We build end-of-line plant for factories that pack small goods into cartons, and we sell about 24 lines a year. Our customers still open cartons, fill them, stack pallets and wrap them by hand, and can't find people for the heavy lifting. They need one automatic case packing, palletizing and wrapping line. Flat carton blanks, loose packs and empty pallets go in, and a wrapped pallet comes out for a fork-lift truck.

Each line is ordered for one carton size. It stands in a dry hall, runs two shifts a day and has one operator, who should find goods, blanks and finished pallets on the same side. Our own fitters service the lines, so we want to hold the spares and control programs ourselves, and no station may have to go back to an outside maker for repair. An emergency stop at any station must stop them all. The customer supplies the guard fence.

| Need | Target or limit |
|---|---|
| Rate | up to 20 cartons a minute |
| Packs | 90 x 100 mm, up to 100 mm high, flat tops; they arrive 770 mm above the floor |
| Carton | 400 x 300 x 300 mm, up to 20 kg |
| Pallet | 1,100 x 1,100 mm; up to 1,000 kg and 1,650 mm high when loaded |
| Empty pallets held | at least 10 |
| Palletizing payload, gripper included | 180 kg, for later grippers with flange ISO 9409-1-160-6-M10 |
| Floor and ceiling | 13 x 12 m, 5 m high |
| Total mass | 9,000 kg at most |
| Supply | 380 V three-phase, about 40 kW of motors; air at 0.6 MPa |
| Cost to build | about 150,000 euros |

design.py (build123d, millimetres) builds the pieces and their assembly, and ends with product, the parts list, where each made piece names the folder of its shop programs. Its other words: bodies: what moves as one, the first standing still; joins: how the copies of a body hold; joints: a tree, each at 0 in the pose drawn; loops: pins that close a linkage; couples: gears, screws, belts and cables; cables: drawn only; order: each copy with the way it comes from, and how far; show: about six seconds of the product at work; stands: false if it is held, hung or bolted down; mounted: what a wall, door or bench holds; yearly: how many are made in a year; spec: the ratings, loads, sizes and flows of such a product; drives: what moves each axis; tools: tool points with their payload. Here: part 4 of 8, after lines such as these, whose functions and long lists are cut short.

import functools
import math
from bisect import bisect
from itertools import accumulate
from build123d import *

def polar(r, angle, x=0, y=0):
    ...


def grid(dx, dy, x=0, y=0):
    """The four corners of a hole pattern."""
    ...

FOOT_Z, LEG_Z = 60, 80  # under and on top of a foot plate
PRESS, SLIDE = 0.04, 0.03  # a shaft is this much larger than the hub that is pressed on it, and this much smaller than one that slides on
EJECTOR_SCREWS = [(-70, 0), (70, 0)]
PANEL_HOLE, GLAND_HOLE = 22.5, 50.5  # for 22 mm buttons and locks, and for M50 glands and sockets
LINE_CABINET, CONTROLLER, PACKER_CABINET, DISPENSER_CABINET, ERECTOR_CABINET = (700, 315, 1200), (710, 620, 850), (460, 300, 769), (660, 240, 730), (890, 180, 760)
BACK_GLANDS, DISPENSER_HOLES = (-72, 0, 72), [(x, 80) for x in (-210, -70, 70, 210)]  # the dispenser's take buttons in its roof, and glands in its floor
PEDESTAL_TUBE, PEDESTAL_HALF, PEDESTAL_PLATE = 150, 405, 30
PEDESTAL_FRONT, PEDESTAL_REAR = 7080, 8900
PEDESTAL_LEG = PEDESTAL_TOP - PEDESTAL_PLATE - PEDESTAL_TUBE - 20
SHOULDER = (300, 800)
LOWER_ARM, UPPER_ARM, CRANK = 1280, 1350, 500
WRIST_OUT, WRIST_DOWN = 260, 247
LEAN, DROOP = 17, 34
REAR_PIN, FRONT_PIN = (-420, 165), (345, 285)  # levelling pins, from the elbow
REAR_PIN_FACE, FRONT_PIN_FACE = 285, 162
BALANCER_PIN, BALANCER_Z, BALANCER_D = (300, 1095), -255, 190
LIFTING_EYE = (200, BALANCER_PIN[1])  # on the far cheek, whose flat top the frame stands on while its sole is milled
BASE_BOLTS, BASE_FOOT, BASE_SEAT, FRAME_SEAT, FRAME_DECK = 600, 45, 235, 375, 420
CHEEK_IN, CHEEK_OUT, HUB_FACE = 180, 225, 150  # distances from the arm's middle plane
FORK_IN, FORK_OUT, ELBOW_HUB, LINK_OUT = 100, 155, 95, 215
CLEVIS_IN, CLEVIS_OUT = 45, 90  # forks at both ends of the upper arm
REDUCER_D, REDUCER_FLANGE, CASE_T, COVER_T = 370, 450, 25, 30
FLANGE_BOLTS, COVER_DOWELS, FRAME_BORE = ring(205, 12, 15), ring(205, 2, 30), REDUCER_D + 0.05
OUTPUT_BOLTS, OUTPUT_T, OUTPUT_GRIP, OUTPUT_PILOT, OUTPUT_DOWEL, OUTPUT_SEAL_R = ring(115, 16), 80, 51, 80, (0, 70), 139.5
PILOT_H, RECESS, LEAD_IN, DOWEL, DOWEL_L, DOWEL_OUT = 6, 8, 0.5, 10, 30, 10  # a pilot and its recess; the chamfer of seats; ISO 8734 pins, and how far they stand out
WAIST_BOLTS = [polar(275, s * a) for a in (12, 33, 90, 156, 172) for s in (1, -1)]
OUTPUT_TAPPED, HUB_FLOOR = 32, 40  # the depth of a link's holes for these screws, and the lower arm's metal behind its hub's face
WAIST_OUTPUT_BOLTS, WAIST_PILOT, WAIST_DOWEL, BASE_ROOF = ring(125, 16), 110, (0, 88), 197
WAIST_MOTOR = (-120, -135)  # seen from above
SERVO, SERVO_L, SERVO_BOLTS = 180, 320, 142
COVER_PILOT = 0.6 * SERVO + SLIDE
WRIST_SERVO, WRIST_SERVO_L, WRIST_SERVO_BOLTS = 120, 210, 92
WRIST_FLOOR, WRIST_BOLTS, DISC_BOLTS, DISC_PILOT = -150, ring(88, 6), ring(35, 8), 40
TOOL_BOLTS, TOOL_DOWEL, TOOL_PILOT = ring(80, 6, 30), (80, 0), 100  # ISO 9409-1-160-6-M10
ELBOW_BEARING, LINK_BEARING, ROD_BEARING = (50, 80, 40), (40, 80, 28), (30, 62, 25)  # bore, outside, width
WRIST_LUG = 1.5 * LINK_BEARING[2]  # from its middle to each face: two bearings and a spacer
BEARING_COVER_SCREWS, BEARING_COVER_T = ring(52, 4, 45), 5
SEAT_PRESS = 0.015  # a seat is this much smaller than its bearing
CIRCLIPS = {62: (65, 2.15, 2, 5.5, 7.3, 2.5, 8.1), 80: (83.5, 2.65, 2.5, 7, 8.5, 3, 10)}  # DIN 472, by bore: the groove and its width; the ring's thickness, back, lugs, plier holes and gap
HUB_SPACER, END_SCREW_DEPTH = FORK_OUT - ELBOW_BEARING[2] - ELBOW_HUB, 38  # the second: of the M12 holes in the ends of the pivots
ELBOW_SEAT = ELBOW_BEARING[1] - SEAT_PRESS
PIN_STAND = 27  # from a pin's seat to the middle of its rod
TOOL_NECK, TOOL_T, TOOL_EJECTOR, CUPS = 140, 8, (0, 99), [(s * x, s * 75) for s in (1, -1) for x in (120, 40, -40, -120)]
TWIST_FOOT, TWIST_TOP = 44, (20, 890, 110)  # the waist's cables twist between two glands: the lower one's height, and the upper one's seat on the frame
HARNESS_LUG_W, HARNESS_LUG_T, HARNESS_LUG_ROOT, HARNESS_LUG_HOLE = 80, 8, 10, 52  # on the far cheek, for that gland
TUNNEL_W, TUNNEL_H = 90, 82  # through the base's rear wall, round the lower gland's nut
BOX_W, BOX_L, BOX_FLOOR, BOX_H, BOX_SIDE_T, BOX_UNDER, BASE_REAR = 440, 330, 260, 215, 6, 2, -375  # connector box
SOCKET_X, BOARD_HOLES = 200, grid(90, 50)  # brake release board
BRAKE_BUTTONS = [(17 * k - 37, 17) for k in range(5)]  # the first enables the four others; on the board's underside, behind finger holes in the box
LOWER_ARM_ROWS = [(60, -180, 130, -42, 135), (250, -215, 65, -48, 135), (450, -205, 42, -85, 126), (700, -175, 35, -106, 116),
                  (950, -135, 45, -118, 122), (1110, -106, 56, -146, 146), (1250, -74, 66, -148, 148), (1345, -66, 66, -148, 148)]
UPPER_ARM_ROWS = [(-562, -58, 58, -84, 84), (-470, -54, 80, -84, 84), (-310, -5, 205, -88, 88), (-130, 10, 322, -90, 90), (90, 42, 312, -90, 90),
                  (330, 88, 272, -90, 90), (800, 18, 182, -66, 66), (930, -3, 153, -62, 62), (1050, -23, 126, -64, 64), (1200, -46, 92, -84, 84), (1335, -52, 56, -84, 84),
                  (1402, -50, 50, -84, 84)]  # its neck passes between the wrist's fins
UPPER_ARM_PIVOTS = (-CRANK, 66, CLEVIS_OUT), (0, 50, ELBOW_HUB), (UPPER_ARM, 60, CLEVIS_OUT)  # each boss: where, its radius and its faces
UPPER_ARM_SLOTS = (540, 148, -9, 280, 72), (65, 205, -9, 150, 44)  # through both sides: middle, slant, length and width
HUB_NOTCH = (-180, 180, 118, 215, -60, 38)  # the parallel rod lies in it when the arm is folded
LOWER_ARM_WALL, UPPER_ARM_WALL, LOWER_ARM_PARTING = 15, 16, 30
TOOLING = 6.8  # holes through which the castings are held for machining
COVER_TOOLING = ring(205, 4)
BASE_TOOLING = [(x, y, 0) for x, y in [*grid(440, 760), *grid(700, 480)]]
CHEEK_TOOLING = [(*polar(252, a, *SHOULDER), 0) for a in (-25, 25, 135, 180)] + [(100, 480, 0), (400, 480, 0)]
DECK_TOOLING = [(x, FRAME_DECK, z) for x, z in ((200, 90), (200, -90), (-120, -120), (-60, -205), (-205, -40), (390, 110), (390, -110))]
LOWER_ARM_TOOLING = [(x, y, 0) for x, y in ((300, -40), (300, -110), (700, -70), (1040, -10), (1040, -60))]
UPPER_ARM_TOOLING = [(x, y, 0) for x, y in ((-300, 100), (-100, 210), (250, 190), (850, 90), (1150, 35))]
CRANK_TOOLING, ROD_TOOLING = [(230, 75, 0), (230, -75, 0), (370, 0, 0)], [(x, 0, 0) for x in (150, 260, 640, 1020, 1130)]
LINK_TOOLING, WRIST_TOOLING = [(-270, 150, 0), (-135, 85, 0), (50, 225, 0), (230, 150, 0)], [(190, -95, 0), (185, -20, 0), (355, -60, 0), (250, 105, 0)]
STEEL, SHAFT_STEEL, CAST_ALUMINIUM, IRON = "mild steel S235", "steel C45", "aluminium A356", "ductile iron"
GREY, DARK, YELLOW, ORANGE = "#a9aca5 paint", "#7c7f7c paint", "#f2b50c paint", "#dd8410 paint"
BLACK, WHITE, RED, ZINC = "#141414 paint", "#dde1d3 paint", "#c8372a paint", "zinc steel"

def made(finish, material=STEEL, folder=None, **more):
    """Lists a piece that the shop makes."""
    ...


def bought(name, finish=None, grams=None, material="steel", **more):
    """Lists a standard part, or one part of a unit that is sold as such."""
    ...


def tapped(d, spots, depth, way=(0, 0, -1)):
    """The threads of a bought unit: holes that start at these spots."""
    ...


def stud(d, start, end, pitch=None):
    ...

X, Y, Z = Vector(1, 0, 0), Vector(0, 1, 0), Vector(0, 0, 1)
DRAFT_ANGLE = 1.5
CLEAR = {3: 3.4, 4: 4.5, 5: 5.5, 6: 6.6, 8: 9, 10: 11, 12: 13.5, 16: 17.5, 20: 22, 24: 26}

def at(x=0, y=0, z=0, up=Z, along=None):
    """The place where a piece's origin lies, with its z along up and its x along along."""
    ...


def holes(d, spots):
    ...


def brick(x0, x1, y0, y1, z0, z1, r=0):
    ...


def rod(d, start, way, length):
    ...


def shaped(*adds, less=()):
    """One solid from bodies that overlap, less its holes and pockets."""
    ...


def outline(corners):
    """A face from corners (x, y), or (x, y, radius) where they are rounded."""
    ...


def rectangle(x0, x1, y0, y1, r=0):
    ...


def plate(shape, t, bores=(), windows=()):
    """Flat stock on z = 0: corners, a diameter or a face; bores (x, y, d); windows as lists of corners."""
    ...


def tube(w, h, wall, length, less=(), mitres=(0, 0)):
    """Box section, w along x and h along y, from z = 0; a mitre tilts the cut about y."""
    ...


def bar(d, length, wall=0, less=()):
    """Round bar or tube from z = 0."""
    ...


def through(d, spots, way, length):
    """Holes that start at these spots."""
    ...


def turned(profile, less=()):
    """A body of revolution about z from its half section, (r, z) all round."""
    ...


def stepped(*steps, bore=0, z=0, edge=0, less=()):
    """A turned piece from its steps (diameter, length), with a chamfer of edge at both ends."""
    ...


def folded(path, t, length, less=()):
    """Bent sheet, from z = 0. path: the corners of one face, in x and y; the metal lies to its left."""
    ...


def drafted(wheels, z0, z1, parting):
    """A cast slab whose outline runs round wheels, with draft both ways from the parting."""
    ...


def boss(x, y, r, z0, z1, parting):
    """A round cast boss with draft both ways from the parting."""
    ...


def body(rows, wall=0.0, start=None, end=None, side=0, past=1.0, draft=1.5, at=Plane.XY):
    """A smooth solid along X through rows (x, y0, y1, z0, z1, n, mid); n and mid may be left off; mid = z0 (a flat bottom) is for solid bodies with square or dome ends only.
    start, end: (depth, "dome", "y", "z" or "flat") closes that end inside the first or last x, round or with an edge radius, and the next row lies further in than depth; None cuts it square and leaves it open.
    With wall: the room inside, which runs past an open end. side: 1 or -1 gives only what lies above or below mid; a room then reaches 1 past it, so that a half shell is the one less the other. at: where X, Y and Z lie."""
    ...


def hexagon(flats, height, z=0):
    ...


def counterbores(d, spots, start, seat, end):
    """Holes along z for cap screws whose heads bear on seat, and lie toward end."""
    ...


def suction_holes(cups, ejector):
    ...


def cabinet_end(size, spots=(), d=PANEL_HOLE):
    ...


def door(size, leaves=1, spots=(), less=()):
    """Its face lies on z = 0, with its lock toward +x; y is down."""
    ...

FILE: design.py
@made("#d5d7d3 paint")
def make_dispenser_cabinet_end():
    return cabinet_end(DISPENSER_CABINET, DISPENSER_HOLES)


@made("#d5d7d3 paint")
def make_dispenser_cabinet_floor():
    return cabinet_end(DISPENSER_CABINET, DISPENSER_HOLES, GLAND_HOLE)


@made("#8d908d paint")
def make_dispenser_door():
    return door(DISPENSER_CABINET)


# ---------------------------------------------------------------------------------------------------------------------
# Pedestal
# ---------------------------------------------------------------------------------------------------------------------
@made(BLACK)
def make_pedestal_foot():
    return plate(rectangle(-90, 210, -140, 140, 15), 20, holes(22, [(165, -100), (165, 100)]))


@made(BLACK)
def make_pedestal_leg():
    return tube(PEDESTAL_TUBE, PEDESTAL_TUBE, 8, PEDESTAL_LEG)


@made(BLACK)
def make_pedestal_gusset():
    return plate([(0, 0), (125, 0), (125, 25), (20, 230), (0, 230)], 12)


@made(BLACK)
def make_pedestal_beam():
    return tube(PEDESTAL_TUBE, PEDESTAL_TUBE, 8, PEDESTAL_REAR - PEDESTAL_FRONT + PEDESTAL_TUBE)


@made(BLACK)
def make_pedestal_tie():
    return tube(120, 120, 6, 2 * PEDESTAL_HALF - PEDESTAL_TUBE)


@made("#33383a paint")
def make_pedestal_top():
    return plate(rectangle(-490, 490, -470, 720, 40), PEDESTAL_PLATE, holes(24, grid(BASE_BOLTS, BASE_BOLTS)))


# ---------------------------------------------------------------------------------------------------------------------
# Arm: castings
# ---------------------------------------------------------------------------------------------------------------------
def tooling(spots, way=Z):
    return [rod(TOOLING, Vector(p) - way * 400, way, 800) for p in spots]


def lead_in(d, mouth, way):
    """The chamfer of a bore that runs this way from its mouth."""
    return at(*mouth, way) * turned([(0, 0), (d / 2 + LEAD_IN, 0), (d / 2, LEAD_IN), (0, LEAD_IN)])


def fitted(d, mouth, way, depth):
    """A bore for a pilot, a pin or a bearing, with its lead-in."""
    return [rod(d, mouth, way, depth), lead_in(d, mouth, way)]


def dowel_holes(spots, z, way):
    """In a bought part, for the ends of the pins that clock it."""
    return [cut for p in spots for cut in fitted(DOWEL + SLIDE, (*p, z), way, DOWEL_OUT + 2)]


def pilot(d, z, bore=0):
    """It stands under z."""
    r = (d - SLIDE) / 2
    return turned([(bore / 2, z - PILOT_H), (r - 1, z - PILOT_H), (r, z - PILOT_H + 1), (r, z), (bore / 2, z)])


def output_seat(z, way):
    """Where a main reducer's output meets its link: all is blind, so that the oil stays in."""
    return [*fitted(OUTPUT_PILOT, (0, 0, z), way, RECESS), rod(DOWEL, (OUTPUT_DOWEL[0], -way.Z * OUTPUT_DOWEL[1], z), way, DOWEL_L - DOWEL_OUT + 3),
            *through(16, [(*p, z) for p in OUTPUT_BOLTS], way, OUTPUT_TAPPED)]


BASE_BODY = [(x, s * y, 50) for s in (1, -1) for x, y in [(325, 135), (145, 325), (-145, 325), (BASE_REAR + 52, 150)][::s]]
BASE_BACK = Pos(BASE_REAR, 0) * Rot(0, DRAFT_ANGLE, 0)  # the connector box lies on this face
BASE_RIM = [(x, y, 130) for x, y in ((275, -295), (275, 295), (BASE_REAR + 130, 295), (BASE_REAR + 130, -295))]
BASE_TUNNEL = rectangle(BASE_REAR - 30, -250, 10 - TUNNEL_W / 2, TUNNEL_W / 2 - 10, 10)  # for the harness


@functools.cache
def base_body():
    """A flat foot with four bolts, a hollow eight-sided body, and a cone up to the reducer's seat."""
    cone = turned([(0, 80), (318, 80), (312, 122), (215, 150), (186, 200), (184, BASE_SEAT), (0, BASE_SEAT)])
    return shaped(drafted(BASE_RIM, 0, BASE_FOOT, 0), drafted(BASE_BODY, 0, 95, 0), cone)


def base_room():
    return [drafted([(x, y, r - 25) for x, y, r in BASE_BODY], 0, 70, 0), turned([(0, 50), (288, 50), (285, 100), (196, 126), (158, BASE_ROOF), (0, BASE_ROOF)]),
            boss(0, 0, 50, 190, BASE_SEAT + 5, 190), drafted(BASE_TUNNEL, 0, TUNNEL_H, 0)]


@made(WHITE, IRON)
def make_arm_base():
    return shaped(base_body(), less=[
        *base_room(), *tooling(BASE_TOOLING), *[rod(25, (*p, 0), Z, BASE_FOOT) for p in grid(BASE_BOLTS, BASE_BOLTS)],
        *[rod(CLEAR[16], (*p, BASE_SEAT), -Z, 45) for p in WAIST_OUTPUT_BOLTS], *fitted(WAIST_PILOT, (0, 0, BASE_SEAT), -Z, RECESS), rod(DOWEL, (*WAIST_DOWEL, BASE_SEAT), -Z, 45),
        *[BASE_BACK * rod(8, (-1, y, 35), X, 40) for y in (-150, 150)]])


NEAR_CHEEK = [(420, 416, 35), (*SHOULDER, 275), (50, 411, 30)]
FAR_CHEEK = [*NEAR_CHEEK[:2], (SHOULDER[0] + REAR_PIN[0], SHOULDER[1] + REAR_PIN[1], 75), (-60, 660, -80), NEAR_CHEEK[2]]


def harness_lug():
    """A shelf with a cored hole, which grows out of the far cheek with a fillet above and below."""
    r, cheek = HARNESS_LUG_W / 2, CHEEK_IN - TWIST_TOP[2]
    with BuildPart() as part:
        extrude(outline([(-r, -r, r - 1), (r, -r, r - 1), (r, cheek + 5), (-r, cheek + 5)]), HARNESS_LUG_T)
        add(brick(-r, r, cheek, cheek + 5, -HARNESS_LUG_ROOT - 1, HARNESS_LUG_T + HARNESS_LUG_ROOT + 1))
        fillet([e for e in part.edges().filter_by(Axis.X) if abs(e.center().Y - cheek) < 0.1 and -0.1 < e.center().Z < HARNESS_LUG_T + 0.1], HARNESS_LUG_ROOT)
        add(rod(HARNESS_LUG_HOLE, (0, 0, 0), Z, HARNESS_LUG_T), mode=Mode.SUBTRACT)
    return at(*TWIST_TOP, -Y, X) * part.part


@functools.cache
def frame_casting():
    """A round deck on the waist reducer, and two cheeks with a floor between them."""
    deck = at(0, FRAME_SEAT, 0, Y, X) * turned([(0, 5), (254, 5), (254, 0), (300, 0), (300, FRAME_DECK - FRAME_SEAT), (0, FRAME_DECK - FRAME_SEAT)])
    floor = drafted(NEAR_CHEEK, -CHEEK_OUT, CHEEK_OUT, 0) & brick(0, 600, FRAME_SEAT, FRAME_DECK, -CHEEK_IN, CHEEK_IN)
    (x, y), (u, v) = BALANCER_PIN, LIFTING_EYE
    lugs = [drafted([(x, y, 52), (x - 80, y - 65, 20), (x + 80, y - 65, 20)], -CHEEK_OUT, -CHEEK_IN, 0),
            drafted([(u + 110, v + 32, 20), (u - 110, v + 32, 20), (u - 150, v - 85, 20), (u + 150, v - 85, 20)], CHEEK_IN, CHEEK_OUT, 0)]
    return shaped(drafted(FAR_CHEEK, CHEEK_IN, CHEEK_OUT, 0), drafted(NEAR_CHEEK, -CHEEK_OUT, -CHEEK_IN, 0), floor, deck, *lugs, harness_lug(),
                  boss(*FAR_CHEEK[2][:2], 50, CHEEK_OUT - 5, REAR_PIN_FACE, 0), boss(*BALANCER_PIN, 44, BALANCER_Z + PIN_STAND, 5 - CHEEK_OUT, 0), less=frame_windows())


def frame_windows():
    """Cored openings: for the harness, the waist motor, and a hand hole in each cheek."""
    x, z = WAIST_MOTOR[0], -WAIST_MOTOR[1]
    return [rod(150, (20, 300, 0), Y, 121), at(0, 300, 0, Y, X) * brick(x - 98, x + 98, -z - 98, -z + 98, 0, 121, 20),
            brick(205, 335, 478, 548, -260, 260, 34)]


@made(WHITE, IRON)
def make_arm_frame():
    x, y = SHOULDER
    return shaped(frame_casting(), less=[
        *[cut for s in (1, -1) for cut in fitted(FRAME_BORE, (x, y, s * CHEEK_OUT), -s * Z, 100)], *tooling(CHEEK_TOOLING), *[rod(TOOLING, p, -Y, 60) for p in DECK_TOOLING],
        *[rod(12, (x + a, y + b, s * CHEEK_OUT), -s * Z, 36) for a, b in FLANGE_BOLTS for s in (1, -1)],
        *[rod(CLEAR[16], (a, FRAME_SEAT, b), Y, FRAME_DECK - FRAME_SEAT) for a, b in WAIST_BOLTS],
        *fitted(35, (x + REAR_PIN[0], y + REAR_PIN[1], REAR_PIN_FACE), -Z, 150), *fitted(35, (*BALANCER_PIN, BALANCER_Z + PIN_STAND), Z, 100), rod(CLEAR[16], (*LIFTING_EYE, 150), Z, 150)])


def lower_arm_rows(first=None, last=None):
    return [(*r, 5, LOWER_ARM_PARTING) for r in LOWER_ARM_ROWS[first:last]]


@functools.cache
def lower_arm_body():
    return shaped(body(lower_arm_rows(), end=(66, "z")), boss(0, 0, 205, -50, HUB_FACE, LOWER_ARM_PARTING),
                  boss(LOWER_ARM, 0, 82, -FORK_OUT, FORK_OUT, LOWER_ARM_PARTING))


@functools.cache
def lower_arm_core():
    """The hub's hollow and notch, the room along the arm, the gap of the fork, and a hand hole. Under the reducer the room keeps to the hub's floor, so that its screws' holes stay blind."""
    floor = HUB_FACE - HUB_FLOOR
    room = body(lower_arm_rows(0, 6), LOWER_ARM_WALL) & brick(70, 1100, -300, 300, -200, 200)
    return shaped(room - rod(350, (0, 0, floor), Z, HUB_FLOOR), rod(350, (0, 0, floor), -Z, 200), brick(1090, 1420, -170, 140, -FORK_IN, FORK_IN),
                  Rot(0, 0, 140) * brick(150, 250, -70, 70, -10, 70, 20), brick(*HUB_NOTCH))

@made(WHITE, IRON)
def make_lower_arm():
    return shaped(lower_arm_body(), less=[
        lower_arm_core(), *tooling(LOWER_ARM_TOOLING), *output_seat(HUB_FACE, -Z), boss(LOWER_ARM, 0, 38, -200, 200, LOWER_ARM_PARTING),
        *[cut for s in (1, -1) for cut in fitted(ELBOW_SEAT, (LOWER_ARM, 0, s * FORK_OUT), -s * Z, ELBOW_BEARING[2])]])


@functools.cache
def crank_casting():
    web = drafted([(0, 0, 160), (CRANK, 0, 66)], -HUB_FACE + 5, -105, -105)
    return shaped(web, boss(0, 0, 150, -HUB_FACE, -140, -105), boss(CRANK, 0, 55, -110, -CLEVIS_IN, -105))


@made(WHITE, IRON)
def make_arm_crank():
    return shaped(crank_casting(), less=[*tooling(CRANK_TOOLING), *fitted(50, (CRANK, 0, -CLEVIS_IN), -Z, 200), *output_seat(-HUB_FACE, Z)])


@functools.cache
def parallel_rod_casting():
    """An I section between two eyes."""
    pocket = [(130, 0, 30), (LOWER_ARM - 130, 0, 30)]
    shank = shaped(drafted([(0, 0, 47), (LOWER_ARM, 0, 47)], -30, 30, 0), less=[drafted(pocket, 7, 31, 31), drafted(pocket, -31, -7, -31)])
    return shaped(shank, *[boss(x, 0, 64, -35, 35, 0) for x in (0, LOWER_ARM)])


def bearing_seat(x, y, face, bearing):
    """A seat from a face at +z for a bearing that lies about z = 0, with its circlip's groove, and the bore behind its shoulder."""
    groove, width = CIRCLIPS[bearing[1]][:2]
    return [*fitted(bearing[1] - SEAT_PRESS, (x, y, face), -Z, face + bearing[2] / 2), rod(groove, (x, y, bearing[2] / 2), Z, width), boss(x, y, bearing[1] / 2 - 5, -face - 1, face, 0)]


@made(WHITE, IRON)
def make_parallel_rod():
    return shaped(parallel_rod_casting(), less=[*tooling(ROD_TOOLING), *[s for x in (0, LOWER_ARM) for s in bearing_seat(x, 0, 35, LINK_BEARING)]])


def upper_arm_rows(first=None, last=None):
    return [(*r, 5, 0) for r in UPPER_ARM_ROWS[first:last]]


@functools.cache
def upper_arm_body():
    hub = drafted([(0, 0, 60), (95, 95, 25), (-95, 70, 25)], 1 - ELBOW_HUB, ELBOW_HUB - 1, 0)
    return shaped(body(upper_arm_rows(), start=(58, "z"), end=(50, "z")), hub, *[boss(x, 0, r, -face, face, 0) for x, r, face in UPPER_ARM_PIVOTS])


@functools.cache
def upper_arm_core():
    """The room along the arm, the gaps of both forks, the slots in its sides, and the window for the harness."""
    room = body(upper_arm_rows(1, -1), UPPER_ARM_WALL) & brick(-395, 1250, -200, 400, -200, 200)
    slots = [Pos(x, y) * Rot(0, 0, turn) * brick(-long / 2, long / 2, -wide / 2, wide / 2, -130, 130, wide / 2 - 1) for x, y, turn, long, wide in UPPER_ARM_SLOTS]
    return shaped(room - rod(100, (0, 0, -100), Z, 200), drafted([(-70, 62, 14), (0, 68, 14), (68, 82, 14), (0, 110, 14)], -70, 70, 0), *slots, brick(-620, -385, -110, 190, -CLEVIS_IN, CLEVIS_IN),
                  brick(-390, -320, -110, 25, -CLEVIS_IN, CLEVIS_IN), brick(1235, 1460, -110, 130, -CLEVIS_IN, CLEVIS_IN), brick(150, 250, 0, 130, -40, 40, 15))


@made(WHITE, CAST_ALUMINIUM)
def make_upper_arm():
    return shaped(upper_arm_body(), less=[upper_arm_core(), *tooling(UPPER_ARM_TOOLING), *[rod(50, (x, 0, -100), Z, 200) for x, _, _ in UPPER_ARM_PIVOTS],
                                          *[lead_in(50, (x, 0, s * face), -s * Z) for x, _, face in UPPER_ARM_PIVOTS for s in (1, -1)]])


@functools.cache
def link_plate_casting():
    z = FRONT_PIN_FACE
    web = drafted([(0, 0, 72), (*FRONT_PIN, 48), (*REAR_PIN, 48)], z + 5, z + 40, z + 5)
    window = drafted([(95, 95, 12), (255, 240, 12), (95, 200, 12)], z + 4, z + 41, z + 41)
    pocket = drafted([(-115, 55, 12), (-115, 185, 12), (-315, 155, 12)], z + 20, z + 41, z + 41)
    return shaped(shaped(web, less=[window, pocket]), boss(0, 0, 68, z, LINK_OUT, z + 5), boss(*FRONT_PIN, 43, z, LINK_OUT, z + 5), boss(*REAR_PIN, 43, z + 10, REAR_PIN_FACE, z + 5))


@made(WHITE, CAST_ALUMINIUM)
def make_link_plate():
    return shaped(link_plate_casting(), less=[
        *tooling(LINK_TOOLING), boss(0, 0, 35, 100, 300, FRONT_PIN_FACE + 5), *fitted(ELBOW_SEAT, (0, 0, LINK_OUT), -Z, ELBOW_BEARING[2]),
        *through(6, [(*p, LINK_OUT) for p in BEARING_COVER_SCREWS], -Z, 20), *fitted(35, (*FRONT_PIN, FRONT_PIN_FACE), Z, 100), *fitted(35, (*REAR_PIN, REAR_PIN_FACE), -Z, 200)])


WRIST_FACE = FRONT_PIN_FACE - 2 * PIN_STAND
WRIST_FIN = [(150, WRIST_FLOOR + 13, 15), (360, WRIST_FLOOR + 13, 15), (*FRONT_PIN, 48), (135, -20, 20)]


@functools.cache
def wrist_body():
    lug = drafted([(0, 0, 60), (150, WRIST_FLOOR + 25, 15), (150, -10, 15)], -15, 15, 0)
    return shaped(drafted(WRIST_FIN, 4 - WRIST_FACE, WRIST_FACE - 4, 0), lug, boss(0, 0, 56, -WRIST_LUG, WRIST_LUG, 0), boss(*FRONT_PIN, 40, 0, WRIST_FACE, 0))


@functools.cache
def wrist_core():
    """The room between the two fins, a window in each, and the opening for the motor."""
    room = shaped(brick(155, 440, WRIST_FLOOR + 28, 400, -80, 80), brick(60, 180, 25, 400, -80, 80), less=[rod(36, (FRONT_PIN[0] + 12, FRONT_PIN[1] - 70, -100), Z, 200), rod(76, (*FRONT_PIN, 64), Z, 30)])
    window = extrude(Pos(0, 0, -130) * outline([(215, -95, 15), (325, -95, 15), (335, 170, 12), (310, 170, 12), (215, 0, 15)]), 260)
    return shaped(room, window, at(WRIST_OUT, WRIST_FLOOR - 30, 0, Y, X) * brick(-66, 66, -66, 66, 0, 70, 16))


@made(WHITE, CAST_ALUMINIUM)
def make_wrist_housing():
    under = brick(100, 400, WRIST_FLOOR - 10, WRIST_FLOOR + 3, -120, 120)
    seats = [cut for s in (1, -1) for cut in fitted(LINK_BEARING[1] - SEAT_PRESS, (0, 0, s * WRIST_LUG), -s * Z, LINK_BEARING[2])]  # two bearings, which take the tool's tilt
    return shaped(wrist_body(), less=[wrist_core(), under, *tooling(WRIST_TOOLING), *seats, boss(0, 0, LINK_BEARING[1] / 2 - 5, -WRIST_LUG, WRIST_LUG, 0), *fitted(35, (*FRONT_PIN, WRIST_FACE), -Z, 45),
                                      *[rod(8, (WRIST_OUT + a, WRIST_FLOOR, b), Y, 28) for a, b in WRIST_BOLTS]])


# ---------------------------------------------------------------------------------------------------------------------
# Arm: servos and reducers, as their makers sell them
# ---------------------------------------------------------------------------------------------------------------------
def servo_housing(side, length, bolts, screw):
    """Flange on z = 0, pilot and shaft toward -z."""
    with BuildPart() as part:
        add([brick(-side / 2, side / 2, -side / 2, side / 2, 0, screw + 8, 12), rod(0.6 * side, (0, 0, -4), Z, 5)])
        with BuildSketch():
            Rectangle(side - 4, side - 4)
            with Locations(*grid(side, side)):
                Rectangle(0.42 * side, 0.42 * side, mode=Mode.SUBTRACT)
            Circle(side / 2 - 9)
        extrude(amount=0.8 * length)
        add([rod(0.8 * side, (0, 0, 24), Z, length), rod(0.4 * side, (0, 0, 4), Z, 30), rod(0.2 * side + 1, (0, 0, -5), Z, 30),
             *[rod(CLEAR[screw], (*p, 0), Z, screw + 9) for p in grid(bolts, bolts)]], mode=Mode.SUBTRACT)
    return part.part


def servo_rotor(side, length):
    shaft = stepped((0.2 * side, 0.1 * length + 60), (0.46 * side, 0.45 * length), (0.2 * side, 0.32 * length), z=-50)
    return shaped(shaft, brick(0, 0.1 * side + 3, -4, 4, -48, -14))  # with its key


def servo_ring(outside, inside, z0, z1):
    return stepped((outside, z1 - z0), bore=inside, z=z0)


def servo_cap(side, length):
    return shaped(stepped((side - 18, 0.2 * length), z=0.8 * length), less=[rod(0.4 * side, (0, 0, 0), Z, length - 5)])


BIG_SERVO = "AC servo motor 400 V 7 kW at 3000 rpm, 45 N m at standstill, 4500 rpm at most, with 24 V brake, resolver, shaft seal and flange O-ring"
SMALL_SERVO = "AC servo motor 400 V 1.5 kW at 3000 rpm, 9 N m at standstill, 4500 rpm at most, with 24 V brake, resolver, shaft seal and flange O-ring"


@bought(BIG_SERVO, WHITE, 7700, "aluminium")
def make_servo_housing():
    return servo_housing(SERVO, SERVO_L, SERVO_BOLTS, 12)


@bought(BIG_SERVO, "copper", 11800)
def make_servo_stator():
    return servo_ring(0.8 * SERVO, 0.47 * SERVO, 34, 0.6 * SERVO_L)


@bought(BIG_SERVO, "steel", 7300)
def make_servo_rotor():
    return servo_rotor(SERVO, SERVO_L)


@bought(BIG_SERVO, "steel", 350)
def make_servo_bearing():
    return servo_ring(0.4 * SERVO, 0.2 * SERVO + 0.1, 4, 22)


@bought(BIG_SERVO, "blackened steel", 4000)
def make_servo_brake():
    return servo_ring(0.8 * SERVO, 0.2 * SERVO + 0.1, 0.66 * SERVO_L, 0.8 * SERVO_L)


@bought(BIG_SERVO, "brass", 250)
def make_servo_resolver():
    return servo_ring(0.4 * SERVO, 0.2 * SERVO + 1, 0.82 * SERVO_L, 0.9 * SERVO_L)


@bought(BIG_SERVO, WHITE, 1050, "aluminium")
def make_servo_cap():
    return servo_cap(SERVO, SERVO_L)


@bought(SMALL_SERVO, WHITE, 2000, "aluminium")
def make_wrist_servo_housing():
    return servo_housing(WRIST_SERVO, WRIST_SERVO_L, WRIST_SERVO_BOLTS, 8)


@bought(SMALL_SERVO, "copper", 3100)
def make_wrist_servo_stator():
    return servo_ring(0.8 * WRIST_SERVO, 0.47 * WRIST_SERVO, 30, 0.6 * WRIST_SERVO_L)


@bought(SMALL_SERVO, "steel", 2100)
def make_wrist_servo_rotor():
    return servo_rotor(WRIST_SERVO, WRIST_SERVO_L)


@bought(SMALL_SERVO, "steel", 130)
def make_wrist_servo_bearing():
    return servo_ring(0.4 * WRIST_SERVO, 0.2 * WRIST_SERVO + 0.1, 4, 20)


@bought(SMALL_SERVO, "blackened steel", 1200)
def make_wrist_servo_brake():
    return servo_ring(0.8 * WRIST_SERVO, 0.2 * WRIST_SERVO + 0.1, 0.66 * WRIST_SERVO_L, 0.8 * WRIST_SERVO_L)


@bought(SMALL_SERVO, "brass", 120)
def make_wrist_servo_resolver():
    return servo_ring(0.4 * WRIST_SERVO, 0.2 * WRIST_SERVO + 1, 0.82 * WRIST_SERVO_L, 0.9 * WRIST_SERVO_L)


@bought(SMALL_SERVO, WHITE, 350, "aluminium")
def make_wrist_servo_cap():
    return servo_cap(WRIST_SERVO, WRIST_SERVO_L)


def input_gear(side, length):
    """Its top lies 10 under the motor's flange at z = 0; it takes the motor's keyed shaft."""
    return shaped(stepped((0.2 * side + 18, length), z=-10 - length), less=[rod(0.2 * side, (0, 0, 0), -Z, 52), brick(0, 0.1 * side + 3.2, -4, 4, -52, 0)])


WAIST_REDUCER = "hollow cycloidal reducer 170:1, 4900 N m, with main bearings and shaft seal"
MAIN_REDUCER = "cycloidal reducer 192:1, 6900 N m, with main bearings and shaft seal"
WRIST_REDUCER = "cycloidal reducer 81:1, 780 N m, with main bearings and shaft seal"
WAIST_H = FRAME_SEAT - BASE_SEAT


@bought(WAIST_REDUCER, WHITE, 128000, threads=tapped(16, [(*p, WAIST_H) for p in WAIST_BOLTS], 40) + tapped(12, [(*p, WAIST_H) for p in grid(SERVO_BOLTS, SERVO_BOLTS, *WAIST_MOTOR)], 26))
def make_waist_reducer_case():
    shell = turned([(150.1, 6), (215, 6), (215, 45), (298, 45), (298, WAIST_H), (150.1, WAIST_H)])
    seat = Pos(*WAIST_MOTOR) * brick(-90, 90, -90, 90, WAIST_H - 72, WAIST_H, 12)
    return shaped(shell, seat, less=[
        *[Rot(0, 0, a + 7.5) * brick(282, 310, -17, 17, 40, WAIST_H - 45, 12) for a in range(0, 360, 15)],  # ribs
        *[rod(16, (*p, WAIST_H), -Z, 42) for p in WAIST_BOLTS], *[rod(12, (*p, WAIST_H), -Z, 28) for p in grid(SERVO_BOLTS, SERVO_BOLTS, *WAIST_MOTOR)],
        rod(0.6 * SERVO + 0.1, (*WAIST_MOTOR, WAIST_H), -Z, 6), rod(0.2 * SERVO + 18.2, (*WAIST_MOTOR, WAIST_H), -Z, 80)])


@bought(WAIST_REDUCER, "steel", 22000, threads=tapped(16, WAIST_OUTPUT_BOLTS, 42, Z))
def make_waist_reducer_output():
    return shaped(stepped((300, WAIST_H - 92), bore=100), pilot(WAIST_PILOT, 0, 100), less=[*through(16, WAIST_OUTPUT_BOLTS, Z, 44), *dowel_holes([WAIST_DOWEL], 0, Z)])


@bought(WAIST_REDUCER, "steel", 900)
def make_waist_input_gear():
    return input_gear(SERVO, 60)


@bought(MAIN_REDUCER, WHITE, 38000)
def make_main_reducer_case():
    """Its flange lies on z = 0, the cheek's outer face."""
    return stepped((REDUCER_D, CHEEK_OUT - HUB_FACE - 8), (REDUCER_FLANGE, CASE_T), bore=300.2, z=HUB_FACE - CHEEK_OUT + 8, edge=1, less=[
        *[rod(CLEAR[12], (*p, 0), Z, 30) for p in FLANGE_BOLTS], *dowel_holes(COVER_DOWELS, CASE_T, -Z), stepped((334.4, 3.2), bore=325, z=CASE_T - 3.2)])


@bought(MAIN_REDUCER, "steel", 42000)
def make_main_reducer_output():
    face = HUB_FACE - CHEEK_OUT
    return shaped(stepped((300, OUTPUT_T), z=face), pilot(OUTPUT_PILOT, face), less=[
        rod(0.2 * SERVO + 18.2, (0, 0, face + 15), Z, OUTPUT_T), *counterbores(16, OUTPUT_BOLTS, face, face + OUTPUT_GRIP, face + OUTPUT_T), *dowel_holes([OUTPUT_DOWEL], face, Z),
        stepped((2 * OUTPUT_SEAL_R + 5.4, 3.2), bore=2 * OUTPUT_SEAL_R - 4, z=face)])


@bought(MAIN_REDUCER, "steel", 1300)
def make_main_input_gear():
    return input_gear(SERVO, 100)


@bought("O-ring 325 x 4, NBR", "black rubber", 16, "rubber")
def make_cover_seal():
    with BuildPart() as part:
        Torus(164.5, 2)
    return part.part


@bought("O-ring 275 x 4, NBR", "black rubber", 14, "rubber")
def make_output_seal():
    with BuildPart() as part:
        Torus(OUTPUT_SEAL_R, 2)
    return part.part


@made(WHITE)
def make_gear_cover():
    """Two dowels centre it on the reducer. The servo's holes are blind, so that no oil creeps along their threads."""
    disc = plate(REDUCER_FLANGE, COVER_T, [(0, 0, COVER_PILOT), *holes(CLEAR[12], FLANGE_BOLTS), *holes(DOWEL, COVER_DOWELS), *holes(16, [(0, -140), (0, 140)]), *holes(TOOLING, COVER_TOOLING)])
    return shaped(disc, less=[lead_in(COVER_PILOT, (0, 0, COVER_T), -Z), *through(12, [(*p, COVER_T) for p in grid(SERVO_BOLTS, SERVO_BOLTS)], -Z, 22)])


@bought("oil plug M16 with seal", ZINC, 35, threads=stud(16, 0, -16))
def make_oil_plug():
    return shaped(stepped((16, 16), (24, 5), z=-16), less=[hexagon(8, 8, -2)])


@bought(WRIST_REDUCER, BLACK, 7000, threads=tapped(8, [(*p, 0) for p in grid(WRIST_SERVO_BOLTS, WRIST_SERVO_BOLTS)], 14))
def make_wrist_reducer_case():
    """Its motor face lies on z = 0."""
    return stepped((150, 40), (200, 30), z=-70, less=[
        rod(124.2, (0, 0, -71), Z, 53), rod(0.2 * WRIST_SERVO + 18.2, (0, 0, 0), -Z, 30), rod(0.6 * WRIST_SERVO + 0.1, (0, 0, 0), -Z, 6),
        *counterbores(8, WRIST_BOLTS, 0, -9, -30), *[rod(8, (*p, 0), -Z, 15) for p in grid(WRIST_SERVO_BOLTS, WRIST_SERVO_BOLTS)]])


@bought(WRIST_REDUCER, "steel", 5000, threads=tapped(10, [(*p, -78) for p in DISC_BOLTS], 22, Z))
def make_wrist_reducer_output():
    return shaped(stepped((124, 59), z=-78), pilot(DISC_PILOT, -78), less=[rod(0.2 * WRIST_SERVO + 18.2, (0, 0, 0), -Z, 68), *[rod(10, (*p, -78), Z, 24) for p in DISC_BOLTS]])


@bought(WRIST_REDUCER, "steel", 400)
def make_wrist_input_gear():
    return input_gear(WRIST_SERVO, 55)


# ---------------------------------------------------------------------------------------------------------------------
# Arm: pivots, rods and balancer
# ---------------------------------------------------------------------------------------------------------------------
def race(bearing, outer):
    bore, outside, width = bearing
    middle = (bore + outside) / 2 + 1
    r, side = middle / 2 + 0.05 * outer, (outside if outer else bore) / 2
    return turned([(side, -width / 2), (r, -width / 2), (r, -5), (r + 3, -2), (r + 3, 2), (r, 5), (r, width / 2), (side, width / 2)])


@bought("sealed double-row cylindrical roller bearing NNF 5010", "steel", 330)
def make_elbow_inner_ring():
    return race(ELBOW_BEARING, False)


@bought("sealed double-row cylindrical roller bearing NNF 5010", "steel", 420)
def make_elbow_outer_ring():
    return race(ELBOW_BEARING, True)


@bought("sealed spherical roller bearing BS2-2208-2RS", "steel", 230)
def make_link_inner_ring():
    return race(LINK_BEARING, False)


@bought("sealed spherical roller bearing BS2-2208-2RS", "steel", 350)
def make_link_outer_ring():
    return race(LINK_BEARING, True)


@bought("sealed spherical roller bearing BS2-2206-2RS", "steel", 140)
def make_rod_inner_ring():
    return race(ROD_BEARING, False)


@bought("sealed spherical roller bearing BS2-2206-2RS", "steel", 200)
def make_rod_outer_ring():
    return race(ROD_BEARING, True)


ELBOW_ENDS = (BALANCER_Z - ELBOW_BEARING[2] / 2, LINK_OUT)


@made("blackened steel", SHAFT_STEEL)
def make_elbow_shaft():
    length = ELBOW_ENDS[1] - ELBOW_ENDS[0] - 1
    return stepped((50.02, length), edge=1, less=[rod(12, (0, 0, 0), Z, END_SCREW_DEPTH), rod(12, (0, 0, length), -Z, END_SCREW_DEPTH)])


@made("blackened steel", SHAFT_STEEL)
def make_hub_spacer():
    return stepped((62, HUB_SPACER), bore=50.2, edge=0.5)


@made(WHITE, SHAFT_STEEL)
def make_pivot_washer():
    return stepped((64, 8), bore=CLEAR[12], edge=0.5)


def fork_sleeve(length):
    return stepped((49.96, length), bore=40.1, edge=0.5)


@made(ZINC, SHAFT_STEEL)
def make_fork_pin():
    """Its head lies on one ear; bearings and spacers lie about z = 0."""
    return stepped((64, 8), (50.07, CLEVIS_OUT - WRIST_LUG), (40.01, WRIST_LUG + CLEVIS_OUT - 1), z=-CLEVIS_OUT - 8, edge=1, less=[rod(12, (0, 0, CLEVIS_OUT), -Z, END_SCREW_DEPTH + 1)])


@made("blackened steel", SHAFT_STEEL)
def make_fork_sleeve():
    return fork_sleeve(CLEVIS_OUT - WRIST_LUG + 0.5)


@made("blackened steel", SHAFT_STEEL)
def make_fork_spacer():
    return fork_sleeve(LINK_BEARING[2])


@made(WHITE)
def make_bearing_cover():
    """It holds an outer ring against its shoulder."""
    return plate(124, BEARING_COVER_T, [(0, 0, ELBOW_BEARING[1] - 10), *holes(CLEAR[6], BEARING_COVER_SCREWS)])


@made(ZINC, SHAFT_STEEL)
def make_crank_pin():
    half = LINK_BEARING[2] / 2
    return stepped((50.07, 90), (54, CLEVIS_IN - half), (40.01, 2 * half - 1), z=-CLEVIS_IN - 90, edge=1, less=[rod(12, (0, 0, half), -Z, END_SCREW_DEPTH + 1)])


@made("blackened steel", SHAFT_STEEL)
def make_rod_pin():
    """Its collar stands on z = 0."""
    return stepped((35.07, 44), (40, PIN_STAND - ROD_BEARING[2] / 2), (30.01, ROD_BEARING[2] - 1), z=-44, edge=1, less=[rod(10, (0, 0, PIN_STAND + 12), -Z, 33)])


@made(WHITE, SHAFT_STEEL)
def make_rod_washer():
    return stepped((40, 6), bore=CLEAR[10], edge=0.5)


@made(WHITE)
def make_rod_eye():
    seat, half = (ROD_BEARING[1] - SEAT_PRESS) / 2, ROD_BEARING[2] / 2
    groove, width = CIRCLIPS[ROD_BEARING[1]][:2]
    return turned([(26, -20), (45, -20), (46, -19), (46, 19), (45, 20), (seat + LEAD_IN, 20), (seat, 20 - LEAD_IN), (seat, -half), (26, -half)], [rod(groove, (0, 0, half), Z, width)])


def circlip(bore):
    """DIN 472, sprung into its groove; it lies on z = 0, and thins toward its lugs at -y."""
    groove, _, t, back, lug, hole, gap = CIRCLIPS[bore]
    r = groove / 2
    reach, across = r - lug + hole, gap / 2 + hole
    turn = math.asin(across / reach)
    with BuildPart() as part:
        with BuildSketch() as flat:
            Circle(r + back)
            with Locations((0, -0.2 * back)):
                Circle(r - 0.8 * back, mode=Mode.SUBTRACT)
            with Locations(Rot(0, 0, math.degrees(turn)) * Pos(-gap / 4, -r)):
                Rectangle(2 * hole + gap / 2, 2 * lug)
            mirror(about=Plane.YZ)
            Circle(r, mode=Mode.INTERSECT)
            Rectangle(gap, 2 * r, align=(Align.CENTER, Align.MAX), mode=Mode.SUBTRACT)
            fillet(flat.vertices(), 0.2 * back)
            with Locations(*[(s * across, -reach * math.cos(turn)) for s in (-1, 1)]):
                Circle(hole / 2, mode=Mode.SUBTRACT)
        extrude(amount=t)
    return part.part


@bought("bore circlip DIN 472 80 x 2.5, groove 83.5 x 2.65", "blackened spring steel", 24.4, "spring steel")
def make_link_circlip():
    return circlip(LINK_BEARING[1])


@bought("bore circlip DIN 472 62 x 2, groove 65 x 2.15", "blackened spring steel", 12, "spring steel")
def make_rod_circlip():
    return circlip(ROD_BEARING[1])


def levelling_tube(length):
    return bar(35, length - 92, wall=4)


@made(WHITE)
def make_lower_rod():
    return levelling_tube(LOWER_ARM)


@made(WHITE)
def make_upper_rod():
    return levelling_tube(UPPER_ARM)


BALANCER = "spring balancer cylinder 190 x 320 stroke, pulls 15 kN, with a jacking screw that holds its spring for fitting"
ELBOW = polar(LOWER_ARM, 90 - LEAN, *SHOULDER)


def eye_bore(bearing):
    """A seat that is flush with the eye's face at +z, and the bore behind its shoulder."""
    return [*fitted(bearing[1] - SEAT_PRESS, (0, 0, bearing[2] / 2), -Z, bearing[2]), rod(bearing[1] - 9, (0, 0, 0), -Z, 30)]


@bought(BALANCER, WHITE, 52000, threads=tapped(6, [(*p, ELBOW_BEARING[2] / 2) for p in BEARING_COVER_SCREWS], 14))
def make_balancer_case():
    """Its eye lies about z at the origin, and it points along +x."""
    face = ELBOW_BEARING[2] / 2
    can = at(0, 0, 0, X) * turned([(0, 50), (13, 50), (13, 66), (70, 90), (BALANCER_D / 2, 105), (BALANCER_D / 2, 790), (45, 800), (45, 830), (18.1, 830), (18.1, 440), (0, 440)])
    return shaped(can, rod(124, (0, 0, face), -Z, 48), brick(30, 85, -35, 35, -20, face), less=[*eye_bore(ELBOW_BEARING), *through(6, [(*p, face) for p in BEARING_COVER_SCREWS], -Z, 16)])


@bought(BALANCER, "steel", 5500)
def make_balancer_rod():
    """Its eye is caught between its shoulder's bearing and the frame's boss."""
    face = ROD_BEARING[2] / 2
    return shaped(rod(36, (50, 0, 0), X, 475), rod(90, (0, 0, face), -Z, 32), brick(30, 60, -20, 20, face - 32, face), less=eye_bore(ROD_BEARING))


# ---------------------------------------------------------------------------------------------------------------------
# Arm: tool and connector box
# ---------------------------------------------------------------------------------------------------------------------
DISC_T = WRIST_DOWN + WRIST_FLOOR + 3 - 78


@made("blackened steel", SHAFT_STEEL)
def make_tool_disc():
    r, c = TOOL_PILOT / 2, DISC_PILOT / 2
    return turned([(r + LEAD_IN, 0), (99, 0), (100, 1), (100, DISC_T - 1), (99, DISC_T), (c, DISC_T), (c, 11), (r, 11), (r, LEAD_IN)],
                  [*through(CLEAR[10], DISC_BOLTS, Z, DISC_T), *through(10, TOOL_BOLTS, Z, DISC_T), rod(DOWEL, TOOL_DOWEL, Z, DISC_T)])


@made(BLACK)
def make_tool_flange():
    """Its pilot is a ring, which stands round the heads of the disc's screws."""
    r, top = (TOOL_PILOT - SLIDE) / 2, 10 + PILOT_H
    return turned([(20, 0), (95, 0), (95, 10), (r, 10), (r, top - 1), (r - 1, top), (45, top), (45, 10), (20, 10)], [*through(CLEAR[10], TOOL_BOLTS, Z, 10), rod(DOWEL + 0.1, TOOL_DOWEL, Z, 10)])


@made(DARK)
def make_tool_neck():
    return tube(80, 80, 4, TOOL_NECK)


@made("#c9ccc8 paint")
def make_tool_plate():
    return plate(rectangle(-165, 165, -115, 115, 20), TOOL_T, [(0, 0, 40), *holes(22, TOOL_BOLTS), *suction_holes(CUPS, TOOL_EJECTOR)])


@bought("bellows suction cup 60 on a sprung stem M8, with a check valve and a hose tee", "#2f9a5c rubber", 120, "rubber", threads=stud(8, 0, 16))
def make_suction_cup():
    return turned([(2, 16), (4, 16), (4, 0), (10, 0), (10, -8), (7, -8), (7, -55), (14, -58), (26, -68), (18, -76), (26, -84), (18, -92), (30, -104), (27, -104), (2, -88)])


@bought("vacuum ejector with 24 V valve and vacuum switch", "#16245e plastic", 600, "plastic")
def make_ejector():
    return shaped(brick(-62, 62, -14, 14, 0, 55, 5), brick(-80, 80, -14, 14, 0, 4, 5), less=through(CLEAR[5], EJECTOR_SCREWS, Z, 4))


BOX_SIDE = [(0, BOX_H), (0, 0), (BOX_FLOOR, 0), (BOX_L, BOX_H)]
BOX_GLAND = (0, TWIST_FOOT - BOX_UNDER, BOX_W / 2)
BOARD_SEATS = {"Resolver board": at(110, 3, BOX_W - 60, Y, X),
               "Brake board": Pos(BOX_FLOOR, 0) * Rot(0, 0, math.degrees(math.atan2(BOX_H, BOX_L - BOX_FLOOR))) * at(140, 3, BOX_W / 2, Y, Z)}


@made(WHITE)
def make_connector_box():
    """Front wall, floor and sloping back, across z."""
    return folded(BOX_SIDE, 3, BOX_W, [rod(GLAND_HOLE, BOX_GLAND, X, 4), *[rod(CLEAR[8], (0, 33, BOX_W / 2 + s * 150), X, 4) for s in (1, -1)],
                                       *[rod(GLAND_HOLE, (SOCKET_X, 0, BOX_W / 2 + s * 70), Y, 4) for s in (1, -1)],
                                       *[seat * rod(3, (*p, 1), -Z, 5) for seat in BOARD_SEATS.values() for p in BOARD_HOLES],
                                       *[BOARD_SEATS["Brake board"] * rod(14, (*p, 1), -Z, 5) for p in BRAKE_BUTTONS]])


@made(WHITE)
def make_connector_box_side():
    return plate(BOX_SIDE, BOX_SIDE_T, holes(5, [(50, BOX_H - 14), (BOX_L - 60, BOX_H - 14)]))


@made(WHITE)
def make_connector_box_lid():
    half = BOX_W / 2 + BOX_SIDE_T
    return folded([(-half, -28), (-half, 4), (half, 4), (half, -28)], 2, BOX_L, [rod(CLEAR[5], (-half - 3, -14, z), X, 2 * half + 6) for z in (50, BOX_L - 60)])


@bought("harness socket M50, keyed, with an insert of 22 contacts for 23 A, 45 A for 10 s, or of 24 signal contacts and an air coupling", BLACK, 260, "aluminium", threads=stud(50, 0, -16, 1.5))
def make_harness_socket():
    return stepped((50, 16), (60, 6), (52, 30), z=-16)


@bought("lock nut M50 x 1.5", "brass", 55, "brass", threads=[{**stud(50, 0, 6, 1.5)[0], "male": False}])
def make_socket_nut():
    return shaped(hexagon(60, 6), less=[rod(50, (0, 0, 0), Z, 6)])


@bought("brass spacer M3 x 10, male and female", "brass", 2, "brass", threads=stud(3, 0, -3) + tapped(3, [(0, 0, 10)], 7))
def make_board_spacer():
    return shaped(hexagon(5.5, 10), rod(3, (0, 0, 0), -Z, 3), less=[rod(3, (0, 0, 10), -Z, 7)])


@made("green", "FR4")
def make_brake_board():
    return plate(rectangle(-50, 50, -30, 30), 1.6, holes(3.2, BOARD_HOLES))


@bought("resolver measurement board with backup battery, 24 V", "green", 160, "FR4")
def make_resolver_board():
    return shaped(plate(rectangle(-50, 50, -30, 30), 1.6, holes(3.2, BOARD_HOLES)), brick(-35, 0, -18, 18, 1, 20), brick(10, 38, -20, 20, 1, 12))


# ======================================================================================================================
# Fitting: each copy is put in its place, on its body, with its joins, in the order of assembly
# ======================================================================================================================
PLACES, BODIES, ORDER = {}, {"floor": []}, []
JOINS, JOINTS, COUPLES, LOOPS, DRIVES, CABLES, MOUNTED, TOOLS = [], [], [], [], [], [], [], []
TRAVEL = 4000  # far enough to be clear of a station


def copy(piece, place, body="floor", **joins):
    """One more copy of a piece. joins: weld=, press=, rests= and so on, each with a copy or a list of copies."""
    PLACES.setdefault(piece, []).append(place)
    name = f"{piece}-{len(PLACES[piece])}"
    BODIES.setdefault(body, []).append(name)
    for kind, others in joins.items():
        JOINS.extend([name, other, kind] for other in ([others] if isinstance(others, str) else others))
    return name


def step(names, way=Z, travel=TRAVEL):
    """These copies go in together, from this side or along these moves; belts and chains are threaded in place."""
    how = {"in_place": way} if isinstance(way, str) else {"path": [list(w) for w in way]} if isinstance(way, list) else {"from": list(way), "travel": travel}
    ORDER.append({"put": list(names), **how})
    return names


def put(piece, place, way=Z, body="floor", travel=TRAVEL, **joins):
    """Puts in one copy, or a list of copies that don't touch."""
    if isinstance(place, Location):
        return step([copy(piece, place, body, **joins)], way, travel)[0]
    return step([copy(piece, p, body, **joins) for p in place], way, travel)


def group(name, first, way=Z, travel=TRAVEL):
    """The steps from first on are done aside, and what they build goes in as one."""
    ORDER[first:] = [{"group": name, "steps": ORDER[first:]}]
    step(["@" + name], way, travel)


def axis_of(place):
    return Plane(place).z_dir


def screws(piece, face, spots, body="floor", travel=None):
    """Screws whose heads bear on z = 0 of face."""
    length = int(piece.rpartition("x")[2])
    return put(piece, [face * Pos(*p) for p in spots], axis_of(face), body, travel or length + 5)

def joint(name, kind, on, place, span=None, moves=None, **more):
    """A joint along or about z of place. The body that it moves has the joint's name."""
    JOINTS.append({"name": name, "type": kind, "on": on, "moves": moves or name, "at": list(place.position), "axis": list(axis_of(place)), **({"range": list(span)} if span else {}), **more})
    return name


def loop(first, second, place):
    LOOPS.append({"between": [first, second], "at": list(place.position), "axis": list(axis_of(place))})


def drive(name, by, rated, peak, speed, brake=False, **more):
    DRIVES.append({"joint": name, "by": list(by), "rated": rated, "peak": peak, "speed": speed, "brake": brake, **more})


def placed(piece, shape):
    return [place * shape for place in PLACES[piece]]


FLIP = Rot(180, 0, 0)


def fit_on_feet(piece, place, feet):
    """A leg or a sill is welded to its foot plates before it meets its levelling feet."""
    MOUNTED.extend(put("Levelling foot", feet, travel=200))
    first = len(ORDER)
    name = put(piece, place, travel=100, weld=put("Foot plate", [foot * Pos(0, 0, FOOT_Z) for foot in feet]))
    group(name + " with its plates", first, Z, 200)
    return name


def fit_leg(piece, place):
    return fit_on_feet(piece, place * Pos(0, 0, LEG_Z), [place])


MOTORS = {"Fast": (32, 840), "Slow": (85, 280), "Big": (230, 280)}  # N m and degrees a second at the shaft
TERMINALS, GLANDS, PANEL_PARTS, CABINETS, EARTHS, SUCTION, SWITCHES, EYES = {}, {}, {}, {}, {}, {}, {}, {}  # where cables and hoses end
